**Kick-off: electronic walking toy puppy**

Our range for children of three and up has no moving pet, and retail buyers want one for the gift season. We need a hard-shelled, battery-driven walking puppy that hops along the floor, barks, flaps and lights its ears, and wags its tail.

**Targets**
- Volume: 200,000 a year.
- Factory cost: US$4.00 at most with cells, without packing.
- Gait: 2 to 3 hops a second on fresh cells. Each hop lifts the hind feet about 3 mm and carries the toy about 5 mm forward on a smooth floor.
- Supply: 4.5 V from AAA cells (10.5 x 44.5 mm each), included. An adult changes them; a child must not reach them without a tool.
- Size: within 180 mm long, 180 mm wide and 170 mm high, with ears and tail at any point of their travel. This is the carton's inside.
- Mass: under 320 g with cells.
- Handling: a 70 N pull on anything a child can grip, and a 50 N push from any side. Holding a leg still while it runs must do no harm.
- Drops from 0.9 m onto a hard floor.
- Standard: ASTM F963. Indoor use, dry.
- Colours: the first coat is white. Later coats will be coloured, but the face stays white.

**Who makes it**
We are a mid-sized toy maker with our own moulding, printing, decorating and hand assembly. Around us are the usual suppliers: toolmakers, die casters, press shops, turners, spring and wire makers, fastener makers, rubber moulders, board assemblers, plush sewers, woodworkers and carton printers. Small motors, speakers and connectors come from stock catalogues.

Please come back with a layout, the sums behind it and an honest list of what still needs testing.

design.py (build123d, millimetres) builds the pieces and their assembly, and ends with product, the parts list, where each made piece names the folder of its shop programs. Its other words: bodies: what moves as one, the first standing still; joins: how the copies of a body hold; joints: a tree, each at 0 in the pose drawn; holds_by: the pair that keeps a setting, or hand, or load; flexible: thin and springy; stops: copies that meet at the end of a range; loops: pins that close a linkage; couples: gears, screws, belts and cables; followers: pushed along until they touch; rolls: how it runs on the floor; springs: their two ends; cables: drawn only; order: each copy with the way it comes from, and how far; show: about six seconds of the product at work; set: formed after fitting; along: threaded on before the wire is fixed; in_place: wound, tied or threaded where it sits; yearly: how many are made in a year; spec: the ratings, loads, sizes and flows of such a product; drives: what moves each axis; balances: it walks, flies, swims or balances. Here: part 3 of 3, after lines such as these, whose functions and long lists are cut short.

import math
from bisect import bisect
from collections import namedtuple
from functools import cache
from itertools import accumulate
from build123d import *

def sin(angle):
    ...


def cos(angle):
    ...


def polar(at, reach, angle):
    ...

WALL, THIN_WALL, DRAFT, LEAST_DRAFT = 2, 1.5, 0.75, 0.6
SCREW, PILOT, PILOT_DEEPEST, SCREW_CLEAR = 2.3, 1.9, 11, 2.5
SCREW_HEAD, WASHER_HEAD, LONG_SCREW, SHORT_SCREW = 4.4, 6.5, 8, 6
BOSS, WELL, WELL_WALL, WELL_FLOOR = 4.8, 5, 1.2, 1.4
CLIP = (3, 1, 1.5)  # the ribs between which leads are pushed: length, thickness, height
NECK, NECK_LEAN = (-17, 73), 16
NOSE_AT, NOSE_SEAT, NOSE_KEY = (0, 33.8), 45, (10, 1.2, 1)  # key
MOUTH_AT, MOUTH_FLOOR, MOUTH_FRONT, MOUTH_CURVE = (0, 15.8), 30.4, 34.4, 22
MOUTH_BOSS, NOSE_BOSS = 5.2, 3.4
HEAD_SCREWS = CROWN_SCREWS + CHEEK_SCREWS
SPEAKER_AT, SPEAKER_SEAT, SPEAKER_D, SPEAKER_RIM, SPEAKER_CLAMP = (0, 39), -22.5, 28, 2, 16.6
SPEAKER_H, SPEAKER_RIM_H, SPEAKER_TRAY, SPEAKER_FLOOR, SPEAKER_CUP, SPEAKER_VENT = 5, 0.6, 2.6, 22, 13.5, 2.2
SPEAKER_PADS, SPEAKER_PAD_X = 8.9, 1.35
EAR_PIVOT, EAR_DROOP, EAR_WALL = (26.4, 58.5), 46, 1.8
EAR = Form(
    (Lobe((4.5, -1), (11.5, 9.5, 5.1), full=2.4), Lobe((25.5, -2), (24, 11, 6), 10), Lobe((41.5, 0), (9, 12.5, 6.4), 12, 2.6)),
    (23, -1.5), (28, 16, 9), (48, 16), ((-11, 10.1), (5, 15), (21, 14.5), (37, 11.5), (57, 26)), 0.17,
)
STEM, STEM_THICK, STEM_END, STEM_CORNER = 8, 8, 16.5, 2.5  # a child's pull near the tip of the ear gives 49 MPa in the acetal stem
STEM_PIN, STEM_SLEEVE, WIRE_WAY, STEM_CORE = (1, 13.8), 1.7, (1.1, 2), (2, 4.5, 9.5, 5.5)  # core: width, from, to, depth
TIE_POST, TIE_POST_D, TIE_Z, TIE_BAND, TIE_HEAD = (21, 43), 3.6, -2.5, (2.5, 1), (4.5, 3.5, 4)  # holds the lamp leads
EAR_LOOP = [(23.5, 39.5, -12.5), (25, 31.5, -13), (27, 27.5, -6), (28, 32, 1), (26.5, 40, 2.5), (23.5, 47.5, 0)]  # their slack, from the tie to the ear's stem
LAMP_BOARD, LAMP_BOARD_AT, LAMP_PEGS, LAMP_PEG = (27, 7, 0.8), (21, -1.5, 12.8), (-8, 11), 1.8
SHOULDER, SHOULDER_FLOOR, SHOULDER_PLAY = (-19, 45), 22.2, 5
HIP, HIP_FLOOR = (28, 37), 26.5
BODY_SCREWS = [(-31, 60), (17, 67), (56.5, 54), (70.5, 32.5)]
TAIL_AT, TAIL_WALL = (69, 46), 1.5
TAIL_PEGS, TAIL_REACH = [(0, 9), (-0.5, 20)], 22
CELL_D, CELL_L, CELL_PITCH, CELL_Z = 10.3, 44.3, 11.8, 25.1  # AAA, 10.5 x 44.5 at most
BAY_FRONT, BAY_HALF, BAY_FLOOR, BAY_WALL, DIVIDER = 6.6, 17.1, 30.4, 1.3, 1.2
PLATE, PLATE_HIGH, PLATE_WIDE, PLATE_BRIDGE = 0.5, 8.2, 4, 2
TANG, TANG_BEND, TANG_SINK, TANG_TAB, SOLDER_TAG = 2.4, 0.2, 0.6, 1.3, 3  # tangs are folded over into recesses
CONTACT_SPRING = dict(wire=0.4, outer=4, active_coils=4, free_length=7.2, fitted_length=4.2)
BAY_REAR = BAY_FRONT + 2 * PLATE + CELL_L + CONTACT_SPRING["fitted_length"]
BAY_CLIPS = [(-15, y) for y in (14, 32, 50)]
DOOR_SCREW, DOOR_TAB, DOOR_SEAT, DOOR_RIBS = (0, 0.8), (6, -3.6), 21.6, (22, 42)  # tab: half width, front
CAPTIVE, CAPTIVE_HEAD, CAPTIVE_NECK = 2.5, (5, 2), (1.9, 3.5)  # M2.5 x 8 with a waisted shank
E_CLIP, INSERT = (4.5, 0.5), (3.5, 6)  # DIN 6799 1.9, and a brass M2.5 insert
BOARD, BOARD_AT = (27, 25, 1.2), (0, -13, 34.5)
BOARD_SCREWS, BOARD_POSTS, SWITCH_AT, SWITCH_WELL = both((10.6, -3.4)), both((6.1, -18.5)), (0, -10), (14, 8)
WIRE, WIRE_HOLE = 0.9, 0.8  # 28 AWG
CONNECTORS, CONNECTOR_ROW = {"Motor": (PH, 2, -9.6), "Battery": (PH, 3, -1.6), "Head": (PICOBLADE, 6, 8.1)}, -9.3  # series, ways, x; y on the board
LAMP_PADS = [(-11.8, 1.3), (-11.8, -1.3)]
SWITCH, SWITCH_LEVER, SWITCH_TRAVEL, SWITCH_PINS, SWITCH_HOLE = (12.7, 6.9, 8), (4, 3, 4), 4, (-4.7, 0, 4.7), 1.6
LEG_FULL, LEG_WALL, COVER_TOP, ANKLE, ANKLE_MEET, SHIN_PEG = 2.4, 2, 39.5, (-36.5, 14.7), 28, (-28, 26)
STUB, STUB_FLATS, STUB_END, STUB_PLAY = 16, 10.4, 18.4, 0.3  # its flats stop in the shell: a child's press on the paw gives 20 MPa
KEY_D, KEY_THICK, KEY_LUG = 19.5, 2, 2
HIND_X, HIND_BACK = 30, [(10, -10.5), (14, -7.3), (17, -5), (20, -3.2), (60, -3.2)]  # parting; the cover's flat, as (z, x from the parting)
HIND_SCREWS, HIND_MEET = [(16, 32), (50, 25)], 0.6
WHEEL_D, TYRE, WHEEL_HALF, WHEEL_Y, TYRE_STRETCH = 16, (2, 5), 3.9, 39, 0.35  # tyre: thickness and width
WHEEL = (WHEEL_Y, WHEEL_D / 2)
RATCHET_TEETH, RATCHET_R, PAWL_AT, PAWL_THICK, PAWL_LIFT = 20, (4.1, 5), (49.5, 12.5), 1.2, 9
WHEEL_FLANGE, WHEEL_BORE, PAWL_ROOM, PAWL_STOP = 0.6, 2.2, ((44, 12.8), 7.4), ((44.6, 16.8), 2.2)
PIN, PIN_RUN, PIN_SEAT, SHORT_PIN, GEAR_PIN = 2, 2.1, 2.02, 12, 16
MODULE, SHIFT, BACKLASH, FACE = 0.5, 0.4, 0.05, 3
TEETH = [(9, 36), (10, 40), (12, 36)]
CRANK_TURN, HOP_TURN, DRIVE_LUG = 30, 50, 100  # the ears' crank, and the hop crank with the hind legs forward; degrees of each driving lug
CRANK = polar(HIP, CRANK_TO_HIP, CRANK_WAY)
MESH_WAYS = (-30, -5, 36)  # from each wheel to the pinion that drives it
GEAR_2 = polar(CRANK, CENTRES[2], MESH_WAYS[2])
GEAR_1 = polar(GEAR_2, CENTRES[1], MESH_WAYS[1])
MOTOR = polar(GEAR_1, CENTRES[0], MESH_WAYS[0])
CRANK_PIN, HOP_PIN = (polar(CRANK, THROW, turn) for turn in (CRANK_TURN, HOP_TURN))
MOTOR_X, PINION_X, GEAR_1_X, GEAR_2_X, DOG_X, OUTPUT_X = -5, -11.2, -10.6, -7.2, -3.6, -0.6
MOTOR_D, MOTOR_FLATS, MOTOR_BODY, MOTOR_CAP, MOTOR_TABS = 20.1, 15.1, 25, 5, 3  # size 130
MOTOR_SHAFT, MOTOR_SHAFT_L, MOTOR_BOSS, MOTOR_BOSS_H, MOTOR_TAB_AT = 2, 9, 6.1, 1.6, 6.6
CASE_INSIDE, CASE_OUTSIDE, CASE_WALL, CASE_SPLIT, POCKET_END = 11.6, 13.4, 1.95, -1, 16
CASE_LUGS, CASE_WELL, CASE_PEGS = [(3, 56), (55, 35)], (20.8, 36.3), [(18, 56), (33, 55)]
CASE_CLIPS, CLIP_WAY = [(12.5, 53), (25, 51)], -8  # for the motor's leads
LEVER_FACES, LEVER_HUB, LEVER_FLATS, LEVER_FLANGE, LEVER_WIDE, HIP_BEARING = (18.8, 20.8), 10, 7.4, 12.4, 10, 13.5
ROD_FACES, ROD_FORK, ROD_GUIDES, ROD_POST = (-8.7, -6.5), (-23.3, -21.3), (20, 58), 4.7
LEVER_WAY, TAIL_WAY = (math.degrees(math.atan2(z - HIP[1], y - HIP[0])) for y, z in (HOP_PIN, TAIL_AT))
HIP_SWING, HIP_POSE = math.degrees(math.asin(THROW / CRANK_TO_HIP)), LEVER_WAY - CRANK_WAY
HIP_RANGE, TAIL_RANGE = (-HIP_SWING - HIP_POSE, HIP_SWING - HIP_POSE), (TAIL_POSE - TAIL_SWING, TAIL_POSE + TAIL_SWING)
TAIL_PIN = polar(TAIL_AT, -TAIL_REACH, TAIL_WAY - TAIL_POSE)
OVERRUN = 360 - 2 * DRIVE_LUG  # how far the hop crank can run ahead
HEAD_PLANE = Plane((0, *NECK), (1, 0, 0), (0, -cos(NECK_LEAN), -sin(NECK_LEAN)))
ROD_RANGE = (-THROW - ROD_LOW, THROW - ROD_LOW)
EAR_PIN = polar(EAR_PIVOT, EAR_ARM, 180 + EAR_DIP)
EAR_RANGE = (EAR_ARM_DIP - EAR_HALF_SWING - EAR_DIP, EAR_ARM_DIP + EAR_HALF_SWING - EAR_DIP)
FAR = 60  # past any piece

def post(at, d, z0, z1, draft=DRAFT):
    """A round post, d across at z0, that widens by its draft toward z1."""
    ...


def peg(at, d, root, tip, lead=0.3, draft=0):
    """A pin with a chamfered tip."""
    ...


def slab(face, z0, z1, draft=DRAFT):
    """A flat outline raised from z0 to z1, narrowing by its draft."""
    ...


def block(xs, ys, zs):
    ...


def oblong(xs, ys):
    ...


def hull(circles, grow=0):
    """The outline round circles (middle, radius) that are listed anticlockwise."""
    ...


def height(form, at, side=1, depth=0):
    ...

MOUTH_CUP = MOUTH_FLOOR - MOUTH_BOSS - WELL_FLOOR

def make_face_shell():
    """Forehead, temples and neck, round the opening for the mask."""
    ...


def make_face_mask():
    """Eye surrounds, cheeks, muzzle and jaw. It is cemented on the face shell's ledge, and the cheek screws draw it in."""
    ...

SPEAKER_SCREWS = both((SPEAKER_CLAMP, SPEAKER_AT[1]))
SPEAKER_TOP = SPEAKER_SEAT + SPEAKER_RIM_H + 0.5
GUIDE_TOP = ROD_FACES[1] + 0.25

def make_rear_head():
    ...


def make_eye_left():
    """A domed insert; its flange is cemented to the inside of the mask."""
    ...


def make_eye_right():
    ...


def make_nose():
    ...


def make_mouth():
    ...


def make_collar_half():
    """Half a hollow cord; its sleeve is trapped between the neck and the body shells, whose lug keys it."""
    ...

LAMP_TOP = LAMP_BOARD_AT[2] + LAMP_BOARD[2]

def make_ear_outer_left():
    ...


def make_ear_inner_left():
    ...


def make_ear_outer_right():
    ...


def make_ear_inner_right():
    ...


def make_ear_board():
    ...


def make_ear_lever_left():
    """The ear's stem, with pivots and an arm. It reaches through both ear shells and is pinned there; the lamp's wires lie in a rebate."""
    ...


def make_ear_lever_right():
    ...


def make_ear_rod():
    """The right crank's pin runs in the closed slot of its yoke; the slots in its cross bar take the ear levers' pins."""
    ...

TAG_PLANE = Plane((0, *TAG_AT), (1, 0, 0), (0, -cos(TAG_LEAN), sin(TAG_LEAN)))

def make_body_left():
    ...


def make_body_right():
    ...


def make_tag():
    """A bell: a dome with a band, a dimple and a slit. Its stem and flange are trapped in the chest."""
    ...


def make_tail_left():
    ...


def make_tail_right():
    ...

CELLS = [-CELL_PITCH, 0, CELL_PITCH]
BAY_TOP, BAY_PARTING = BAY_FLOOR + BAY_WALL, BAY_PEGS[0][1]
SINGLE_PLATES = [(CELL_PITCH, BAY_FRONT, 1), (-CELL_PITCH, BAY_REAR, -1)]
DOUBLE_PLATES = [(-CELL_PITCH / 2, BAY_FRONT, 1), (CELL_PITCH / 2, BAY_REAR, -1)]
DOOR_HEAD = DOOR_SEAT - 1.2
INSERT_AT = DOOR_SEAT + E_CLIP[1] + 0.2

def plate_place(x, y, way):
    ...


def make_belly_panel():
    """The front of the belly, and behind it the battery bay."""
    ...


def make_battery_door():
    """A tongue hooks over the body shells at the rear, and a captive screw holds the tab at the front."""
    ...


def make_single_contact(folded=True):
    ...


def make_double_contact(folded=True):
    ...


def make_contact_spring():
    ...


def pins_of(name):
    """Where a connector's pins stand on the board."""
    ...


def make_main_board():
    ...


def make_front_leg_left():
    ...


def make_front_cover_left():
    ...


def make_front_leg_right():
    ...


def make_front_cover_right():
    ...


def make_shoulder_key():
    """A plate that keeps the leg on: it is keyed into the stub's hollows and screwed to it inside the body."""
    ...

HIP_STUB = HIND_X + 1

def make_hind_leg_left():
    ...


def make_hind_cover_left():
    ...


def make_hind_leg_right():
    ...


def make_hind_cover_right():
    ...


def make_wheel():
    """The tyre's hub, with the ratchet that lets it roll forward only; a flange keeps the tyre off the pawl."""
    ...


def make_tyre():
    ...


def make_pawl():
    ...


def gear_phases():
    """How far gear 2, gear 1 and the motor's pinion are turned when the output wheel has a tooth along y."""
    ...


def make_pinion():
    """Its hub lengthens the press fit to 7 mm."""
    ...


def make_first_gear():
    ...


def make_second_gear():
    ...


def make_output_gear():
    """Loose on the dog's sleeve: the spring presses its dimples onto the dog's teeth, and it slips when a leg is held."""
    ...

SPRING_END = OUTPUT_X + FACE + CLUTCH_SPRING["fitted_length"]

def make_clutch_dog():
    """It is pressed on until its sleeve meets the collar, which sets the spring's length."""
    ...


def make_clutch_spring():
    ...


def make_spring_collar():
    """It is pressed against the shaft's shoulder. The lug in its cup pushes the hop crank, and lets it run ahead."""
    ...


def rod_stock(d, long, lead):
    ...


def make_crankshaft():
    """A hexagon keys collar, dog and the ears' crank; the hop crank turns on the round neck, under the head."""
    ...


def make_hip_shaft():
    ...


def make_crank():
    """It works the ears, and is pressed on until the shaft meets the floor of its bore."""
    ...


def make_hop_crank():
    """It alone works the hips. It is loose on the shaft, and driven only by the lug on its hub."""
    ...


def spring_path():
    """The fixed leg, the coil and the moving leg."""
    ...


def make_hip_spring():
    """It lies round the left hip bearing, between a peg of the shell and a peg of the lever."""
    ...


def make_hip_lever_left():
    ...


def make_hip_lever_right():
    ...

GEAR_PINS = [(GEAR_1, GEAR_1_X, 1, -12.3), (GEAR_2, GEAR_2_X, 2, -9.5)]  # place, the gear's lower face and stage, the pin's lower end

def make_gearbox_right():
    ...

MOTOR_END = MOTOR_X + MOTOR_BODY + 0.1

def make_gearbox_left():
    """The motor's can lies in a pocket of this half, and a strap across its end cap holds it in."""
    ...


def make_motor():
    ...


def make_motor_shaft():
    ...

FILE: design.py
def make_speaker_basket():
    rim, floor, face = SPEAKER_D / 2 - SPEAKER_RIM - 0.8, SPEAKER_FLOOR / 2, -SPEAKER_RIM_H
    with BuildPart() as basket:
        with BuildSketch(Plane.XZ):
            Polygon(
                (0, -SPEAKER_TRAY - 0.5), (floor + 0.4, -SPEAKER_TRAY - 0.5), (rim + 0.5, face - 0.5), (SPEAKER_D / 2, face - 0.5),
                (SPEAKER_D / 2, face), (rim, face), (floor, -SPEAKER_TRAY), (0, -SPEAKER_TRAY), align=None,
            )
        revolve(axis=Axis.Z)
        with PolarLocations(SPEAKER_PADS, 6):
            Cylinder(SPEAKER_VENT / 2, FAR, mode=Mode.SUBTRACT)
        add(post((0, 0), SPEAKER_CUP, -SPEAKER_H, -SPEAKER_TRAY, 0))
        fillet(basket.edges().group_by(Axis.Z)[0], 0.5)
    return basket.part


def make_speaker_cone():
    rim, face, coil_r, roll, low = SPEAKER_D / 2 - SPEAKER_RIM, -SPEAKER_RIM_H, SPEAKER_CUP * 0.36, 2, 0.6 - SPEAKER_TRAY
    with BuildPart() as cone:
        with BuildSketch(Plane.XZ):
            with BuildLine():
                for up in (0, 0.25):
                    Line((rim - 0.02, face + up), (rim - 0.8, face + up))
                    ThreePointArc((rim - 0.8, face + up), (rim - 0.8 - roll / 2, face + up + 0.2), (rim - 0.8 - roll, face + up))
                    Line((rim - 0.8 - roll, face + up), (coil_r, low + up))
                    ThreePointArc((coil_r, low + up), (coil_r / 2, low + up + 0.19 * coil_r), (0, low + up + coil_r / 4))
                Line((rim - 0.02, face), (rim - 0.02, face + 0.25))
                Line((0, low + coil_r / 4), (0, low + coil_r / 4 + 0.25))
            make_face()
        revolve(axis=Axis.Z)
    return cone.part


def make_speaker_gasket():
    with BuildPart() as gasket:
        with BuildSketch():
            Circle(SPEAKER_D / 2)
            Circle(SPEAKER_D / 2 - SPEAKER_RIM, mode=Mode.SUBTRACT)
        extrude(amount=-SPEAKER_RIM_H)
    return gasket.part


def make_speaker_terminals():
    top = Align.CENTER, Align.CENTER, Align.MAX
    with BuildPart() as terminals:
        with Locations((0, -SPEAKER_PADS, -SPEAKER_TRAY - 0.5)):
            Box(5.1, 3.6, 0.6, align=top)
            with Locations((SPEAKER_PAD_X, 0, -0.6), (-SPEAKER_PAD_X, 0, -0.6)):
                Cylinder(1.1, 0.2, align=top)
    return terminals.part


def make_switch_body():
    long, wide, high = SWITCH
    with BuildPart() as body:
        with Locations((0, 0, high / 2)):
            Box(long - 0.4, wide - 0.4, high)
        with Locations((0, 0, high / 2 + 0.4)):
            Box(long, wide, high - 0.8)
        with Locations((0, 0, high)):
            Box(SWITCH_LEVER[0] + SWITCH_TRAVEL + 0.2, SWITCH_LEVER[1] + 0.2, 2, mode=Mode.SUBTRACT)
        with Locations([(x, 0, -1.2) for x in SWITCH_PINS]):
            Box(1.2, 0.4, 4)
    return body.part


def make_switch_lever():
    long, wide, high = SWITCH_LEVER
    with BuildPart() as lever:  # at the off end of its travel
        with Locations((-SWITCH_TRAVEL / 2, 0, SWITCH[2] - 0.95)):
            Box(long, wide, high + 0.95, align=(Align.CENTER, Align.CENTER, Align.MIN))
    return lever.part


def connector_outline(name, inset=0):
    series, ways, _ = CONNECTORS[name]
    half = series.pitch * (ways - 1) / 2 + series.ends - inset
    return oblong((-half, half), (inset - series.front, series.rear - inset))


def connector_key(name, play=0):
    """The rib that lets a plug in one way round only."""
    series = CONNECTORS[name][0]
    half = series.pitch / 2 + play
    return block((-half, half), (0, series.rear + play), (series.high[0] / 3, series.high[0] + play))


def connector_socket(name):
    series, ways, _ = CONNECTORS[name]
    with BuildPart() as body:
        extrude(connector_outline(name), series.high[0], dir=(0, 0, 1))
        with GridLocations(series.pitch, 0, ways, 1):
            Box(series.pin, series.pin, BOARD[2] + 1.2, align=(Align.CENTER, Align.CENTER, Align.MAX))
        add([slab(connector_outline(name, series.wall), series.high[0] / 3, FAR, 0), connector_key(name, 0.1)], mode=Mode.SUBTRACT)
    return body.part


def connector_plug(name):
    series = CONNECTORS[name][0]
    low, high = series.high
    with BuildPart() as plug:  # its crimped contacts grip the socket
        add([slab(connector_outline(name, series.wall - 0.01), low / 3, low, 0), slab(connector_outline(name), low + 0.1, high, 0)])
        add([slab(connector_outline(name, series.wall), low, low + 0.1, 0), connector_key(name)])
    return plug.part


def make_motor_socket():
    return connector_socket("Motor")


def make_motor_plug():
    return connector_plug("Motor")


def make_battery_socket():
    return connector_socket("Battery")


def make_battery_plug():
    return connector_plug("Battery")


def make_head_socket():
    return connector_socket("Head")


def make_head_plug():
    return connector_plug("Head")


TIE_LEADS = TIE_POST_D / 2 + WIRE / 2 + 0.1  # from the post's middle


def make_cable_tie():
    (wide, thick), loop = TIE_BAND, [((0, 0), TIE_POST_D / 2 + 0.05), ((TIE_LEADS, 0), WIRE + 0.15)]
    with BuildPart() as tie:  # drawn tight round a post and two leads, and cut off
        add(slab(hull(loop, thick), -wide / 2, wide / 2, 0))
        with Locations((0, -TIE_POST_D / 2 - 0.4)):
            Box(*TIE_HEAD, align=(Align.CENTER, Align.MAX, Align.CENTER))
        add(slab(hull(loop), -wide, wide, 0), mode=Mode.SUBTRACT)
    return tie.part


def make_cell():
    with BuildPart() as cell:
        add(post((0, 0), CELL_D, 0, CELL_L - 1.2, 0))
        chamfer(cell.edges().filter_by(GeomType.CIRCLE), 0.4)
        add(post((0, 0), 3.7, CELL_L - 1.2, CELL_L, 0))
    return cell.part


def make_gear_pin():
    with BuildPart() as pin:
        add(Pos(0, 0, GEAR_PIN / 2) * rod_stock(PIN, GEAR_PIN, 0.2))
    return pin.part


def make_short_pin():
    with BuildPart() as pin:
        add(Pos(0, 0, SHORT_PIN / 2) * rod_stock(PIN, SHORT_PIN, 0.2))
    return pin.part


def tapping_screw(long, washer=0):
    """A pan head with a cross recess, on a washer if it has one."""
    with BuildPart() as screw:
        with BuildSketch(Plane.XZ):
            with BuildLine():
                Polyline((1.45, 1.9), (0, 1.9), (0, -long), (0.25, -long), (SCREW / 2, 1.85 - long), (SCREW / 2, 0), (SCREW_HEAD / 2, 0), (SCREW_HEAD / 2, 1.1))
                TangentArc((SCREW_HEAD / 2, 1.1), (1.45, 1.9), tangent=(0, 1))
            make_face()
        revolve(axis=Axis.Z)
        if washer:
            add(post((0, 0), washer, 0, 0.6, 0))
        add([block((-a, a), (-b, b), (0.8, 2)) for a, b in ((1.2, 0.25), (0.25, 1.2))], mode=Mode.SUBTRACT)
    return screw.part


def make_door_screw():
    (head, high), (neck, waist) = CAPTIVE_HEAD, CAPTIVE_NECK
    with BuildPart() as screw:
        Cylinder(head / 2, high, align=(Align.CENTER, Align.CENTER, Align.MIN))
        fillet(screw.edges().sort_by(Axis.Z)[-1], 1.1)
        add([post((0, 0), neck, 0, -waist, 0), peg((0, 0), CAPTIVE, -waist, -LONG_SCREW)])
        add([block((-a, a), (-b, b), (0.8, high)) for a, b in ((1.3, 0.25), (0.25, 1.3))], mode=Mode.SUBTRACT)
    return screw.part


def make_door_clip():
    (outside, thick), groove = E_CLIP, CAPTIVE_NECK[0]
    with BuildPart() as clip:
        with BuildSketch():
            Circle(outside / 2)
            Circle(groove / 2, mode=Mode.SUBTRACT)
            Rectangle(outside, 0.85 * groove, align=(Align.MIN, Align.CENTER), mode=Mode.SUBTRACT)
        extrude(amount=thick)
    return clip.part


def make_door_insert():
    with BuildPart() as insert:
        add(post((0, 0), INSERT[0], 0, -INSERT[1], 0))
        add(post((0, 0), CAPTIVE, 0, -INSERT[1], 0), mode=Mode.SUBTRACT)
    return insert.part


def make_long_screw():
    return tapping_screw(LONG_SCREW)


def make_short_screw():
    return tapping_screw(SHORT_SCREW)


def make_washer_screw():
    return tapping_screw(SHORT_SCREW, WASHER_HEAD)


# Places

SIDE, IN_HEAD = Plane.YZ.location, HEAD_PLANE.location
OVER = Rot(180, 0, 0)
SIDES = (1, -1)  # left, right
LEFT_EAR, RIGHT_EAR = (
    IN_HEAD * Plane((s * EAR_PIVOT[0], EAR_PIVOT[1], 0), (s * cos(EAR_DROOP), -sin(EAR_DROOP), 0), (s * sin(EAR_DROOP), cos(EAR_DROOP), 0)).location for s in SIDES
)
SPEAKER = IN_HEAD * Pos(*SPEAKER_AT, SPEAKER_SEAT) * Rot(0, 180, 0)
TIE_PLACES = [IN_HEAD * Pos(s * TIE_POST[0], TIE_POST[1], TIE_Z) * Rot(0, 90 - 90 * s, 0) for s in SIDES]
SWITCH_PLACE = Pos(*SWITCH_AT, BOARD_AT[2]) * Rot(0, 180, 0)
SOCKET_PLACES = {name: Pos(BOARD_AT) * Pos(x, CONNECTOR_ROW, BOARD[2]) for name, (*_, x) in CONNECTORS.items()}
GEAR_2_TURN, GEAR_1_TURN, PINION_TURN = gear_phases()
PLUS_WAYS = (-1, 1, -1)  # along y, for each cell
SPRING_FEET = [BAY_REAR - PLATE if way < 0 else BAY_FRONT + PLATE for way in PLUS_WAYS]

def across(at, x, way=1, turn=0):
    """The place of a piece at (y, z) and x, whose own Z points to the left (way 1) or to the right."""
    return SIDE * Pos(*at, x) * Rot(0, 0, turn) * Rot(90 - 90 * way, 0, 0)


MOTOR_PLACE = across(MOTOR, MOTOR_X, -1, MESH_WAYS[0] + 90)

if __name__ == "__main__":
    long_screw, short_screw, washer_screw = make_long_screw(), make_short_screw(), make_washer_screw()
    collar, ear_board, cable_tie, key = make_collar_half(), make_ear_board(), make_cable_tie(), make_shoulder_key()
    wheel, tyre, pawl, short_pin, gear_pin = make_wheel(), make_tyre(), make_pawl(), make_short_pin(), make_gear_pin()
    cell, contact_spring, single_contact, double_contact = make_cell(), make_contact_spring(), make_single_contact(), make_double_contact()
    bay = list(zip(CELLS, SPRING_FEET, PLUS_WAYS))
    assembly = Compound(children=[
        SIDE * make_body_left(),  # Body left-1
        SIDE * make_body_right(),  # Body right-1
        *[across(at, -WELL_FLOOR, -1) * long_screw for at in BODY_SCREWS],  # Body screw
        TAG_PLANE.location * make_tag(),  # Tag-1
        *[IN_HEAD * Rot(0, 90 * s, 0) * collar for s in SIDES],  # Collar half
        IN_HEAD * make_face_shell(),  # Face shell-1
        IN_HEAD * make_face_mask(),  # Face mask-1
        IN_HEAD * make_rear_head(),  # Rear head-1
        *[IN_HEAD * Pos(*at, meet - WELL_FLOOR) * OVER * long_screw for at, meet in HEAD_SCREWS],  # Head screw
        IN_HEAD * make_eye_left(),  # Eye left-1
        IN_HEAD * make_eye_right(),  # Eye right-1
        IN_HEAD * Pos(*NOSE_AT, NOSE_SEAT) * make_nose(),  # Nose-1
        IN_HEAD * make_mouth(),  # Mouth-1
        *[IN_HEAD * Pos(*at, seat) * OVER * long_screw for at, seat in ((NOSE_AT, NOSE_SEAT - NOSE_BOSS), (MOUTH_AT, MOUTH_CUP))],  # Face screw
        SPEAKER * make_speaker_basket(),  # Speaker basket-1
        SPEAKER * make_speaker_cone(),  # Speaker cone-1
        SPEAKER * make_speaker_gasket(),  # Speaker gasket-1
        SPEAKER * make_speaker_terminals(),  # Speaker terminals-1
        *[IN_HEAD * Pos(*at, SPEAKER_TOP) * washer_screw for at in SPEAKER_SCREWS],  # Speaker screw
        IN_HEAD * make_ear_rod(),  # Ear rod-1
        *[IN_HEAD * Pos(0, high, GUIDE_TOP) * washer_screw for high in ROD_GUIDES],  # Rod screw
        LEFT_EAR * make_ear_outer_left(),  # Ear outer left-1
        LEFT_EAR * make_ear_inner_left(),  # Ear inner left-1
        RIGHT_EAR * make_ear_outer_right(),  # Ear outer right-1
        RIGHT_EAR * make_ear_inner_right(),  # Ear inner right-1
        LEFT_EAR * Rot(90, 0, 0) * make_ear_lever_left(),  # Ear lever left-1
        RIGHT_EAR * Rot(90, 180, 0) * make_ear_lever_right(),  # Ear lever right-1
        *[ear * Pos(STEM_PIN[0], SHORT_PIN / 2, STEM_PIN[1]) * Rot(90, 0, 0) * short_pin for ear in (LEFT_EAR, RIGHT_EAR)],  # Ear pin
        *[ear * Pos(LAMP_BOARD_AT[0], s * LAMP_BOARD_AT[1], LAMP_BOARD_AT[2]) * ear_board for ear, s in zip((LEFT_EAR, RIGHT_EAR), SIDES)],  # Ear board
        *[place * cable_tie for place in TIE_PLACES],  # Cable tie
        across(TAIL_AT, 0) * make_tail_left(),  # Tail left-1
        across(TAIL_AT, 0) * make_tail_right(),  # Tail right-1
        Pos() * make_belly_panel(),  # Belly panel-1
        Pos() * make_battery_door(),  # Battery door-1
        Pos(*DOOR_SCREW, DOOR_HEAD) * OVER * make_door_screw(),  # Door screw-1
        Pos(*DOOR_SCREW, DOOR_SEAT) * make_door_clip(),  # Door clip-1
        Pos(*DOOR_SCREW, INSERT_AT) * OVER * make_door_insert(),  # Door insert-1
        *[plate_place(*plate) * single_contact for plate in SINGLE_PLATES],  # Single contact
        *[plate_place(*plate) * double_contact for plate in DOUBLE_PLATES],  # Double contact
        *[Pos(x, y, CELL_Z) * Rot(-90 * way, 0, 0) * contact_spring for x, y, way in bay],  # Contact spring
        *[Pos(x, y + way * CONTACT_SPRING["fitted_length"], CELL_Z) * Rot(-90 * way, 0, 0) * cell for x, y, way in bay],  # Cell
        Pos(BOARD_AT) * make_main_board(),  # Main board-1
        *[Pos(*at, BOARD_AT[2] + BOARD[2]) * short_screw for at in BOARD_SCREWS],  # Board screw
        SWITCH_PLACE * make_switch_body(),  # Switch body-1
        SWITCH_PLACE * make_switch_lever(),  # Switch lever-1
        SOCKET_PLACES["Motor"] * make_motor_socket(),  # Motor socket-1
        SOCKET_PLACES["Motor"] * make_motor_plug(),  # Motor plug-1
        SOCKET_PLACES["Battery"] * make_battery_socket(),  # Battery socket-1
        SOCKET_PLACES["Battery"] * make_battery_plug(),  # Battery plug-1
        SOCKET_PLACES["Head"] * make_head_socket(),  # Head socket-1
        SOCKET_PLACES["Head"] * make_head_plug(),  # Head plug-1
        SIDE * make_front_leg_left(),  # Front leg left-1
        SIDE * make_front_cover_left(),  # Front cover left-1
        SIDE * make_front_leg_right(),  # Front leg right-1
        SIDE * make_front_cover_right(),  # Front cover right-1
        *[across(ANKLE, s * (ANKLE_MEET - WELL_FLOOR), -s) * long_screw for s in SIDES],  # Ankle screw
        *[across(SHOULDER, 0, s) * key for s in SIDES],  # Shoulder key
        *[across(SHOULDER, s * (STUB_END - KEY_THICK), -s) * long_screw for s in SIDES],  # Shoulder screw
        across((0, 0), HIND_X) * make_hind_leg_left(),  # Hind leg left-1
        across((0, 0), HIND_X) * make_hind_cover_left(),  # Hind cover left-1
        across((0, 0), -HIND_X) * make_hind_leg_right(),  # Hind leg right-1
        across((0, 0), -HIND_X) * make_hind_cover_right(),  # Hind cover right-1
        *[across(at, s * (HIND_X + HIND_MEET - WELL_FLOOR), -s) * short_screw for s in SIDES for at in HIND_SCREWS],  # Thigh screw
        *[across(WHEEL, s * HIND_X) * wheel for s in SIDES],  # Wheel
        *[across(WHEEL, s * HIND_X - WHEEL_FLANGE / 2) * tyre for s in SIDES],  # Tyre
        *[across(PAWL_AT, s * HIND_X) * pawl for s in SIDES],  # Pawl
        *[across(at, s * HIND_X - SHORT_PIN / 2) * short_pin for s in SIDES for at in (WHEEL, PAWL_AT)],  # Foot pin
        SIDE * make_gearbox_left(),  # Gearbox left-1
        SIDE * make_gearbox_right(),  # Gearbox right-1
        *[across(at, CASE_SPLIT - WELL_FLOOR, -1) * long_screw for at in (*CASE_LUGS, CASE_WELL)],  # Gearbox screw
        MOTOR_PLACE * make_motor(),  # Motor-1
        MOTOR_PLACE * make_motor_shaft(),  # Motor shaft-1
        across(MOTOR, PINION_X, 1, PINION_TURN) * make_pinion(),  # Pinion-1
        across(GEAR_1, GEAR_1_X, 1, GEAR_1_TURN) * make_first_gear(),  # First gear-1
        across(GEAR_2, GEAR_2_X, 1, GEAR_2_TURN) * make_second_gear(),  # Second gear-1
        *[across(at, end) * gear_pin for at, _, _, end in GEAR_PINS],  # Gear pin
        across(CRANK, 0, 1, CRANK_TURN) * make_crankshaft(),  # Crankshaft-1
        across(CRANK, DOG_X) * make_clutch_dog(),  # Clutch dog-1
        across(CRANK, OUTPUT_X) * make_output_gear(),  # Output gear-1
        across(CRANK, OUTPUT_X + FACE) * make_clutch_spring(),  # Clutch spring-1
        across(CRANK, SPRING_END) * make_spring_collar(),  # Spring collar-1
        across(CRANK, 0, -1, CRANK_TURN) * make_crank(),  # Crank-1
        across(CRANK, 0, 1, HOP_TURN) * make_hop_crank(),  # Hop crank-1
        across(HIP, 0) * make_hip_shaft(),  # Hip shaft-1
        across(HIP, 0) * make_hip_lever_left(),  # Hip lever left-1
        across(HIP, 0) * make_hip_lever_right(),  # Hip lever right-1
        *[across(HIP, s * (HIP_STUB - WELL_FLOOR), -s) * long_screw for s in SIDES],  # Hip screw
        across(HIP, 0) * make_hip_spring(),  # Hip spring-1
    ])


# Product


def copies(name, count):
    return [f"{name}-{k + 1}" for k in range(count)]


def made(material, finish, *names):
    return {name: {"folder": name.lower().replace(" ", "_"), "material": material, "finish": finish} for name in names}


def point(place, *at):
    return [round(v, 3) for v in (place * Pos(*at)).position]


def way_in(place, *way):
    return [round(b - a, 4) for a, b in zip(place.position, (place * Pos(*way)).position)]


def put(names, way=None, travel=20):
    names = [names] if isinstance(names, str) else names
    return {"put": names, "from": way, "travel": travel} if way else {"put": names}


def hinge(name, at, x=0, on="frame", **more):
    return {"name": name, "type": "hinge", "on": on, "moves": name, "at": [x, *at], "axis": [1, 0, 0], **more}


def slot(guide, pin, at, x, way):
    return {"type": "slot", "between": [guide, pin], "at": [x, *at], "axis": [1, 0, 0], "along": [0, cos(way), sin(way)]}


LEFT, RIGHT, UP, DOWN = [1, 0, 0], [-1, 0, 0], [0, 0, 1], [0, 0, -1]
FORWARD, BACK, UP_NECK = way_in(IN_HEAD, 0, 0, 1), way_in(IN_HEAD, 0, 0, -1), way_in(IN_HEAD, 0, 1, 0)
HANDS = [("left", 1, 1, LEFT, RIGHT), ("right", 2, -1, RIGHT, LEFT)]  # name, copy, side, outward, inward
EARS = {"left": LEFT_EAR, "right": RIGHT_EAR}
LEVER_X = sum(LEVER_FACES) / 2
MOTOR_NAME, SWITCH_NAME = "small brushed DC motor 130, 6 V, 12500 rpm", "slide switch SPDT 12.7 x 6.9, 4 mm travel, 3 A"
PULL, PRESS = 70, 50  # newtons of a child's hand
HOPS, STRIDE, KICK = 6, 2 * math.pi * WHEEL_D / RATCHET_TEETH, 130  # kick: degrees that the spring throws the hop crank ahead
SPEAKER_NAME = "speaker 28 mm, 8 ohm, 0.5 W"
WASHER_SCREW = {
    "bought": "washer-head tapping screw 2.3x6", "material": "steel", "finish": "zinc steel", "grams": 0.4,
    "threads": [{"male": True, "d": SCREW, "pitch": -1, "from": [0, 0, 0], "to": [0, 0, -SHORT_SCREW]}],
}


def hind_leg_steps(hand, n, inward):
    pins, screws = ([f"{name}-{k}" for k in (2 * n - 1, 2 * n)] for name in ("Foot pin", "Thigh screw"))
    rolling = [put(f"@{hand} wheel", inward), put(f"Pawl-{n}", inward)][:: 1 if hand == "right" else -1]
    return [
        {"group": f"{hand} wheel", "steps": [put(f"Wheel-{n}"), put(f"Tyre-{n}", RIGHT, 10)]},
        {"group": f"{hand} hind leg", "steps": [
            put(f"Hind leg {hand}-1"), put(pins, inward), *rolling, put(f"Hind cover {hand}-1", inward), put(screws, inward),
        ]},
    ]


def side_steps(hand, n, outward, inward):
    """Both legs are screwed to their shell from inside. The left lever winds the hip spring, and takes the shaft."""
    spring, shaft = ([put(name, inward, 60)] if hand == "left" else [] for name in ("Hip spring-1", "Hip shaft-1"))
    return [
        *hind_leg_steps(hand, n, inward),
        {"group": f"{hand} front leg", "steps": [put(f"Front leg {hand}-1"), put(f"Front cover {hand}-1", inward), put(f"Ankle screw-{n}", inward)]},
        {"group": f"{hand} side", "steps": [
            put(f"Body {hand}-1"), put(f"@{hand} front leg", outward), put(f"Shoulder key-{n}", inward, 30), put(f"Shoulder screw-{n}", inward, 30),
            *spring, put(f"Hip lever {hand}-1", inward, 35), put(f"@{hand} hind leg", outward), put(f"Hip screw-{n}", inward, 40), *shaft,
        ]},
    ]


def ear_steps(hand, n):
    outward, inward = (way_in(EARS[hand], 0, 0, s) for s in SIDES)
    return {"group": f"{hand} ear", "steps": [
        put(f"Ear inner {hand}-1"), put(f"Ear lever {hand}-1", inward), put(f"Ear pin-{n}", FORWARD), put(f"Ear board-{n}", outward),
        put(f"Ear outer {hand}-1", outward),
    ]}


def hop(k):
    """One turn of the drive: it draws the legs back, the spring kicks, and the drive catches up."""
    turn = 360 * (k + 1)
    return [
        {"move": {"crank": turn - KICK, "hop crank": 0, "roll": round((k + 1) * STRIDE)}, "seconds": 0.5, "steady": True},
        {"move": {"crank": turn - KICK, "hop crank": KICK}, "seconds": 0.1, "steady": True},
        {"move": {"crank": turn, "hop crank": 0}, "seconds": 0.25, "steady": True},
    ]


def wire(colour, *stations):
    """A lead through (body, point) stations; it runs on smoothly from each to the next."""
    points, last = [Vector(at) for _, at in stations], len(stations) - 1
    toward = lambda k, n: (points[min(k + n, last)] - points[max(k + n - 1, 0)])
    ways = [sum((way.normalized() for way in (toward(k, 0), toward(k, 1)) if way.length), Vector()).normalized() for k in range(last + 1)]
    return {"d": WIRE, "finish": f"{colour} plastic", "through": [[body, [round(v, 2) for v in at], [round(v, 3) for v in way]] for (body, _), at, way in zip(stations, points, ways)]}


def along(body, place, *points):
    return [(body, point(place, *at)) for at in points]


def from_plug(name, pin):
    """The first stations of a lead, which is crimped into its plug."""
    top = BOARD[2] + CONNECTORS[name][0].high[1]
    return along("frame", Pos(BOARD_AT) * Pos(*pins_of(name)[pin - 1]), (0, 0, top), (0, 0, top + 2))


def motor_lead(k):
    """The two leads lie side by side in the clips on the gearbox, and cross the motor's strap."""
    lane, low, high = WIRE * (k - 0.5), CASE_OUTSIDE + WIRE / 2 + 0.2, MOTOR_END + THIN_WALL + WIRE
    clipped = [(low, *polar(polar(at, lane, CLIP_WAY + 90), far, CLIP_WAY)) for at in CASE_CLIPS for far in (-CLIP[0], 0, CLIP[0])]
    return [
        *from_plug("Motor", k + 1), *along("frame", Pos(), (-4, -14.5 - k, 51 - k), (9, -6 - k, 52 + lane), (low + 0.3, 2, 54 + lane), *clipped),
        *along("frame", Pos(), (17.5, 31.2, 49.8 + lane), (high, 34.2, 48.8 + 2 * lane), (high, *((37.5, 42.5), (41, 49.8))[k]), MOTOR_TABS_AT[1 - k]),
    ]


def ear_lead(hand, s, k):
    inner = k if s > 0 else 1 - k
    lane, neck, stem = s * (STEM_THICK / 2 - 0.5 - 0.95 * inner), s * (4.8 + 1.2 * k), STEM / 2 - WIRE_WAY[0] / 2
    tied, high = s * (TIE_POST[0] + TIE_LEADS), TIE_POST[1] + WIRE * (k - 0.5) * 1.05
    x, y = LAMP_BOARD_AT[0] + LAMP_PADS[k][0], s * LAMP_BOARD_AT[1] + LAMP_PADS[k][1]
    return [
        *from_plug("Head", HEAD_PINS[hand][k]), *along("frame", Pos(), (neck + 2, -25, 54)),
        *along("frame", IN_HEAD, (neck, -8, 6), (neck + s * 4, 18, 8), (tied - s * 3, high - 5, 8), (tied, high, 2), (tied, high, TIE_Z), (tied, high, TIE_Z - 3)),
        *along("frame", IN_HEAD, *((s * (out + k), up, ahead) for out, up, ahead in EAR_LOOP)),
        *along(f"{hand} ear", EARS[hand], (stem, lane, -3), (stem, lane, 3), (stem, lane, 8), (stem, lane, 12.6), (stem + 1, lane, 15), (6.2, lane, 15.8)),
        *along(f"{hand} ear", EARS[hand], (x - 0.6, (lane + 2 * y) / 3, 15.6), (x, y, LAMP_TOP)),
    ]


def speaker_lead(k):
    s = 1 - 2 * k
    return [
        *from_plug("Head", HEAD_PINS["speaker"][k]), *along("frame", Pos(), (3 + 1.2 * s, -20, 54)),
        *along("frame", IN_HEAD, (1.2 * s, -8, 2), (7.5 + s, 10, -3), (8 + s, 21, -10), (2 + 1.6 * s, 29, -14.5)),
        *along("frame", SPEAKER, (-s * SPEAKER_PAD_X, -SPEAKER_PADS, -SPEAKER_TRAY - 1.3)),
    ]


HEAD_PINS = {"right": (1, 5), "left": (2, 6), "speaker": (3, 4)}  # in the head's plug, plus first
MOTOR_TABS_AT = [point(MOTOR_PLACE, s * MOTOR_TAB_AT, 0, -MOTOR_BODY - MOTOR_TABS / 2) for s in SIDES]
TAGS = [point(plate_place(*plate), 0, BAY_WALL, 0.7 - SOLDER_TAG) for plate in SINGLE_PLATES]
BAY_LANE = [(x, y + far, BAY_TOP + 0.55) for x, y in BAY_CLIPS for far in (-CLIP[0], 0, CLIP[0])]
SPRING_ENDS = [point(across(HIP, 0), *(leg @ end)) for end, leg in enumerate(spring_path()[::2])]

product = {
    "name": "Hopping toy puppy",
    "yearly": 200000,
    "pieces": {
        **made("ABS", "#f4f2ea plastic", "Body left", "Body right", "Face shell", "Face mask", "Rear head", "Belly panel", "Battery door", "Tail left", "Tail right"),
        # The ear shells have little pigment, so that the lamps glow through them
        **made("ABS", "#f4f2ea plastic", *(f"{name} {hand}" for hand in EARS for name in ("Ear outer", "Ear inner", "Front leg", "Front cover", "Hind leg", "Hind cover"))),
        **made("ABS", "#1f7fd0 plastic", "Eye left", "Eye right"),
        **made("ABS", "#d81e22 plastic", "Nose", "Mouth", "Collar half", "Tag"),
        **made("ABS", "#e2dcc4 plastic", "Gearbox left", "Gearbox right"),
        **made("acetal (POM)", "white plastic", "Pinion", "Second gear", "Clutch dog", "Spring collar", "Crank", "Hop crank", "Ear rod", "Shoulder key", "Pawl"),
        **made("acetal (POM)", "white plastic", *(f"{name} lever {hand}" for name in ("Hip", "Ear") for hand in EARS)),
        **made("PA6", "#e8e0b8 plastic", "First gear", "Output gear"),
        **made("PA6", "black plastic", "Wheel"),
        **made("TPE", "black rubber", "Tyre"),
        **made("cold-heading steel C10C", "nickel", "Crankshaft", "Hip shaft"),
        **{name: {**piece, "set": True} for name, piece in made("steel DC01", "nickel", "Single contact", "Double contact").items()},
        **made("spring steel", "nickel", "Contact spring"),
        **made("spring steel", "steel", "Clutch spring", "Hip spring"),
        **made("FR4", "green", "Main board", "Ear board"),
        **{f"{name} screw": {"bought": "TAPPING 2.3x8"} for name in ("Body", "Head", "Hip", "Ankle", "Shoulder", "Gearbox", "Face")},
        **{f"{name} screw": {"bought": "TAPPING 2.3x6"} for name in ("Board", "Thigh")},
        "Speaker screw": WASHER_SCREW,
        "Rod screw": WASHER_SCREW,
        "Door screw": {
            "bought": "captive pan-head screw M2.5x8, waisted shank", "material": "steel", "finish": "nickel", "grams": 0.5,
            "threads": [{"male": True, "d": CAPTIVE, "pitch": 0.45, "from": [0, 0, -CAPTIVE_NECK[1]], "to": [0, 0, -LONG_SCREW]}],
        },
        "Door clip": {"bought": "DIN6799 1.9"},
        "Door insert": {"bought": "INSERT M2.5x6"},
        "Ear pin": {"bought": "ISO2338 2x12"},
        "Gear pin": {"bought": "ISO2338 2x16"},
        "Foot pin": {"bought": "ISO2338 2x12"},
        "Cable tie": {"bought": "cable tie 2.5 x 100", "material": "PA6", "finish": "white plastic", "grams": 0.12},
        "Cell": {"bought": "CELL AAA"},
        "Motor": {"bought": MOTOR_NAME, "material": "steel", "finish": "zinc steel", "grams": 17.2},
        "Motor shaft": {"bought": MOTOR_NAME, "material": "steel", "finish": "steel", "grams": 0.27},
        "Speaker basket": {"bought": SPEAKER_NAME, "material": "steel", "finish": "zinc steel", "grams": 5.2},
        "Speaker cone": {"bought": SPEAKER_NAME, "material": "PET", "finish": "black plastic", "grams": 0.16, "flexible": True},
        "Speaker gasket": {"bought": SPEAKER_NAME, "material": "card", "finish": "black plastic", "grams": 0.08},
        "Speaker terminals": {"bought": SPEAKER_NAME, "material": "FR4", "finish": "green", "grams": 0.03},
        "Switch body": {"bought": SWITCH_NAME, "material": "steel", "finish": "nickel", "grams": 1.4},
        "Switch lever": {"bought": SWITCH_NAME, "material": "PA6", "finish": "black plastic", "grams": 0.07},
        **{
            f"{name} {kind}": {"bought": f"{series.name} {sold}, {ways} ways", "material": "PA6", "finish": "white plastic", "grams": round(0.025 * series.pitch * ways, 2)}
            for name, (series, ways, _) in CONNECTORS.items() for kind, sold in (("socket", "upright board header"), ("plug", "crimp housing"))
        },
    },
    "bodies": {
        "frame": ["Body left-1"],
        "rotor": ["Motor shaft-1", "Pinion-1"],
        "first gear": ["First gear-1"],
        "second gear": ["Second gear-1"],
        # The output gear is loose on the shaft and turns with it only until the clutch slips
        "crank": ["Crankshaft-1", "Clutch dog-1", "Output gear-1", "Clutch spring-1", "Spring collar-1", "Crank-1"],
        "hop crank": ["Hop crank-1"],
        "hips": [
            "Hip shaft-1", *(f"{name} {hand}-1" for name in ("Hip lever", "Hind leg", "Hind cover") for hand in EARS),
            *copies("Hip screw", 2), *copies("Thigh screw", 4), *copies("Foot pin", 4),
        ],
        "ear rod": ["Ear rod-1"],
        "tail": ["Tail left-1", "Tail right-1"],
        "switch": ["Switch lever-1"],
        **{f"{hand} ear": [f"Ear lever {hand}-1", f"Ear inner {hand}-1", f"Ear outer {hand}-1", f"Ear pin-{n}", f"Ear board-{n}"] for hand, n, *_ in HANDS},
        **{f"{hand} shoulder": [f"Front leg {hand}-1", f"Front cover {hand}-1", f"Ankle screw-{n}", f"Shoulder key-{n}", f"Shoulder screw-{n}"] for hand, n, *_ in HANDS},
        **{f"{hand} wheel": [f"Wheel-{n}", f"Tyre-{n}"] for hand, n, *_ in HANDS},
        **{f"{hand} pawl": [f"Pawl-{n}"] for hand, n, *_ in HANDS},
    },
    "joins": [
        ["Face mask-1", "Face shell-1", "glue"],
        *([f"Eye {hand}-1", "Face mask-1", "glue"] for hand in EARS),
        *([f"Ear outer {hand}-1", f"Ear inner {hand}-1", "glue"] for hand in EARS),
        ["Tail left-1", "Tail right-1", "glue"],
        ["Door insert-1", "Belly panel-1", "press"],  # set in hot
        *([spring, plate, "solder"] for spring, plate in zip(copies("Contact spring", 3), ("Single contact-2", "Double contact-1", "Double contact-2"))),
        *([name, "Rear head-1", "tie"] for name in copies("Cable tie", 2)),
        ["Switch body-1", "Main board-1", "solder"],
        *([f"{name} socket-1", "Main board-1", "solder"] for name in CONNECTORS),
        *([f"{name} plug-1", f"{name} socket-1", "press"] for name in CONNECTORS),
        ["Pinion-1", "Motor shaft-1", "press"],
        *([name, "Crankshaft-1", "press"] for name in ("Clutch dog-1", "Spring collar-1", "Crank-1")),
        *([f"Hip lever {hand}-1", "Hip shaft-1", "press"] for hand in EARS),
        *([f"Tyre-{n}", f"Wheel-{n}", "press"] for n in (1, 2)),  # stretched on by 3%
    ],
    "joints": [
        hinge("crank", CRANK),
        hinge("hop crank", CRANK, CASE_OUTSIDE, "crank", range=[0, OVERRUN], holds_by="load"),  # the hip spring holds it on its lug, or throws it ahead
        hinge("second gear", GEAR_2, GEAR_2_X),
        hinge("first gear", GEAR_1, GEAR_1_X),
        hinge("rotor", MOTOR, MOTOR_X),
        hinge("hips", HIP, range=list(HIP_RANGE)),
        hinge("tail", TAIL_AT, range=list(TAIL_RANGE)),
        {"name": "ear rod", "type": "slide", "on": "frame", "moves": "ear rod", "at": point(IN_HEAD, 0, ROD_GUIDES[0], sum(ROD_FACES) / 2), "axis": UP_NECK, "range": list(ROD_RANGE)},
        *(
            {"name": f"{hand} ear", "type": "hinge", "on": "frame", "moves": f"{hand} ear", "at": point(EARS[hand], 0, 0, 0), "axis": way_in(IN_HEAD, 0, 0, s), "range": list(EAR_RANGE)}
            for hand, _, s, *_ in HANDS
        ),
        # Play only: the dog's weight keeps the soles flat, so it is taken up as the rump drops, or when the dog is lifted
        *(hinge(f"{hand} shoulder", SHOULDER, s * SHOULDER_FLOOR, range=[0, SHOULDER_PLAY], holds_by="load", lifted=True) for hand, _, s, *_ in HANDS),
        *(hinge(f"{hand} wheel", WHEEL, s * HIND_X, "hips") for hand, _, s, *_ in HANDS),
        *(hinge(f"{hand} pawl", PAWL_AT, s * HIND_X, "hips", range=[-PAWL_LIFT, 1]) for hand, _, s, *_ in HANDS),
        {"name": "switch", "type": "slide", "on": "frame", "moves": "switch", "at": point(SWITCH_PLACE, 0, 0, SWITCH[2]), "axis": RIGHT, "range": [0, SWITCH_TRAVEL], "holds_by": ["Switch lever-1", "Switch body-1"]},
    ],
    "stops": [
        *({"joint": f"{hand} shoulder", "at": at, "between": [f"Front leg {hand}-1", f"Body {hand}-1"]} for hand in EARS for at in (0, SHOULDER_PLAY)),
        *({"joint": f"{hand} ear", "at": at, "between": [f"Ear lever {hand}-1", "Rear head-1"]} for hand in EARS for at in EAR_RANGE),
        *({"joint": "hop crank", "at": at, "between": ["Hop crank-1", "Spring collar-1"]} for at in (0, OVERRUN)),
        {"joint": "hips", "at": HIP_RANGE[0], "between": ["Hip lever left-1", "Body left-1"]},
        {"joint": "tail", "at": TAIL_RANGE[0], "between": ["Tail left-1", "Body left-1"]},
    ],
    "springs": [{"copy": "Hip spring-1", "from": ["frame", SPRING_ENDS[0]], "to": ["hips", SPRING_ENDS[1]]}],
    "couples": [
        {"follows": "second gear", "drive": "crank", "ratio": -TEETH[2][1] / TEETH[2][0], "between": ["Second gear-1", "Output gear-1"]},
        {"follows": "first gear", "drive": "second gear", "ratio": -TEETH[1][1] / TEETH[1][0], "between": ["First gear-1", "Second gear-1"]},
        {"follows": "rotor", "drive": "first gear", "ratio": -TEETH[0][1] / TEETH[0][0], "between": ["Pinion-1", "First gear-1"]},
    ],
    "loops": [
        slot("hips", "hop crank", HOP_PIN, LEVER_X, LEVER_WAY),
        slot("hips", "tail", TAIL_PIN, -LEVER_X, TAIL_WAY + HIP_POSE),
        slot("ear rod", "crank", CRANK_PIN, sum(ROD_FORK) / 2, NECK_LEAN),
        *(
            {"type": "slot", "between": ["ear rod", f"{hand} ear"], "at": point(IN_HEAD, s * EAR_PIN[0], EAR_PIN[1], sum(ROD_FACES) / 2), "axis": FORWARD, "along": LEFT}
            for hand, _, s, *_ in HANDS
        ),
    ],
    "followers": [{"joint": f"{hand} pawl", "between": [f"Pawl-{n}", f"Wheel-{n}"], "toward": 1} for hand, n, *_ in HANDS],
    "rolls": {"along": [0, -1, 0], "wheels": [[f"{hand} wheel", f"Tyre-{n}"] for hand, n, *_ in HANDS]},
    # 2.7 mN m stalled at 4.5 V give 95 through 48:1 at 73%; winding the spring and lifting the ears take 16 at most, and the clutch slips at the peak
    "drives": [{"joint": "crank", "by": ["Motor-1", "Motor shaft-1"], "rated": 0.022, "peak": 0.038, "speed": 900}],
    "balances": True,  # its hind feet leave the floor at each kick; it stands by itself
    # Supply: one rail, 4.5 V from three AAA cells, 0.45 A running and 1 A with the motor starting, by red and black leads to the battery plug
    # (2 A), then through the polarity guard Q4, a 1.1 A resettable fuse and the slide switch, which is the only stop. Motor: MOSFET Q1 (5 A)
    # with a flywheel diode, motor plug (2 A), red and blue leads. Speaker: MOSFET Q2, yellow leads. Ear lamps, 25 mA each: MOSFET Q3, orange
    # and white leads; these six share the head plug (1 A). There is no brake or sensor.
    # The lamp leads are tied in the head, with a slack loop to each ear; the motor's leads and the black one lie in moulded clips.
    "cables": [
        wire("red", *from_plug("Battery", 3), *along("frame", Pos(), (4.5, -17, 47), (11.5, -9, 41.5), (14.6, -3, 36), (13.6, 1.5, 32.8), TAGS[0])),
        wire("black", *from_plug("Battery", 1), *along("frame", Pos(), (-6, -17, 47), (-11.5, -10, 41.5), (-14.7, -3.5, 35), (-15, 3, 32.5), *BAY_LANE, (-14, 57, 32.7), TAGS[1])),
        *(wire(colour, *motor_lead(k)) for k, colour in enumerate(("red", "blue"))),
        *(wire("yellow", *speaker_lead(k)) for k in (0, 1)),
        *(wire(colour, *ear_lead(hand, s, k)) for hand, _, s, *_ in HANDS for k, colour in enumerate(("orange", "white"))),
    ],

    "order": [
        {"group": "motor", "steps": [put(["Motor-1", "Motor shaft-1"]), put("Pinion-1", RIGHT, 12)]},
        {"group": "clutch", "steps": [
            put("Crankshaft-1"),
            *(put(f"{name}-1", RIGHT, 50) for name in ("Hop crank", "Gearbox left", "Spring collar", "Clutch spring", "Output gear", "Clutch dog")),
        ]},
        {"group": "gearbox", "steps": [
            put("Gearbox right-1"), put(copies("Gear pin", 2), LEFT), *(put(name, LEFT, 45) for name in ("First gear-1", "@motor", "Second gear-1", "@clutch")),
            put(copies("Gearbox screw", 3), RIGHT, 25), put("Crank-1", RIGHT),
        ]},
        {"group": "board", "steps": [put("Main board-1"), put(["Switch body-1", "Switch lever-1"], DOWN), put([f"{name} socket-1" for name in CONNECTORS], UP)]},
        {"group": "last contact", "steps": [put("Single contact-2"), put("Contact spring-1", [0, -1, 0])]},
        {"group": "front contact", "steps": [put("Double contact-1"), put("Contact spring-2", [0, 1, 0])]},
        {"group": "rear contact", "steps": [put("Double contact-2"), put("Contact spring-3", [0, -1, 0])]},
        {"group": "door", "steps": [put("Battery door-1"), put("Door screw-1", DOWN), put("Door clip-1", RIGHT)]},
        {"group": "belly", "steps": [
            put("Belly panel-1"), *(put(name, DOWN) for name in ("Door insert-1", "Single contact-1", "@last contact", "@front contact", "@rear contact")),
            put("@board", UP), put(copies("Board screw", 2), UP), put(copies("Cell", 3), DOWN, 25), put("@door", DOWN),  # it is sold with its cells
        ]},
        {"group": "tail", "steps": [put("Tail right-1"), put("Tail left-1", LEFT)]},
        *(ear_steps(hand, n) for hand, n, *_ in HANDS),
        {"group": "face", "steps": [
            put("Face mask-1"), put(["Eye left-1", "Eye right-1"], BACK, 40), put(["Nose-1", "Mouth-1"], FORWARD), put(copies("Face screw", 2), BACK, 55),
            put("Face shell-1", BACK, 40),
        ]},
        {"group": "head", "steps": [
            put("Rear head-1"), put([f"Speaker {name}-1" for name in ("basket", "cone", "gasket", "terminals")], FORWARD, 40), put(copies("Speaker screw", 2), FORWARD, 40),
            put("Ear rod-1", FORWARD, 40), put(copies("Rod screw", 2), FORWARD, 25), put("@left ear", FORWARD, 25), put("@right ear", FORWARD, 25),
            {"put": copies("Cable tie", 2), "in_place": "tied"},
            put("@face", FORWARD, 30), put(copies("Head screw", 4), BACK, 45), put("Collar half-1", LEFT, 40), put("Collar half-2", RIGHT, 40),
        ]},
        *(step for hand, n, _, outward, inward in HANDS for step in side_steps(hand, n, outward, inward)),
        put("@left side"), put("@gearbox", RIGHT, 70), put("@belly", RIGHT, 70), put("@tail", RIGHT, 50), put("@head", RIGHT, 90),
        put([f"{name} plug-1" for name in CONNECTORS], UP, 8), put("Tag-1", RIGHT, 25), put("@right side", RIGHT, 50), put(copies("Body screw", 4), RIGHT, 40),
    ],
    "show": [
        {"move": {"switch": SWITCH_TRAVEL}, "seconds": 0.5},
        {"light": True, "seconds": 0.5},
        *(step for k in range(HOPS) for step in hop(k)),
    ],
    "spec": {
        "grams": 285,
        "size": [None, None, 150],
        "volts": 4.5,
        "loads": [
            {"on": "Tail left-1", "newtons": PRESS, "way": [0, 1, 0], "at": [0, TAIL_AT[0], TAIL_AT[1] + TAIL_PEGS[1][1]]},
            {"on": "Front leg left-1", "newtons": PRESS, "way": [0, 1, 0], "at": [ANKLE_MEET, *ANKLE]},
            {"on": "Hind leg left-1", "newtons": PULL, "way": LEFT, "at": [HIND_X, *PAWL_AT]},
            {"on": "Rear head-1", "newtons": PRESS, "way": DOWN},
            {"on": "Nose-1", "newtons": PULL, "way": FORWARD},
            {"on": "Tag-1", "newtons": PULL, "way": way_in(TAG_PLANE.location, 0, 0, 1)},
            {"on": "Tail left-1", "newtons": PULL, "way": UP},
            {"on": "Ear inner left-1", "newtons": PULL, "way": way_in(LEFT_EAR, 1, 0, 0)},
            {"on": "Ear inner left-1", "newtons": PULL, "way": way_in(LEFT_EAR, 0, 0, 1), "at": point(LEFT_EAR, *EAR.pole, height(EAR, EAR.pole, -1))},
        ],
    },
}
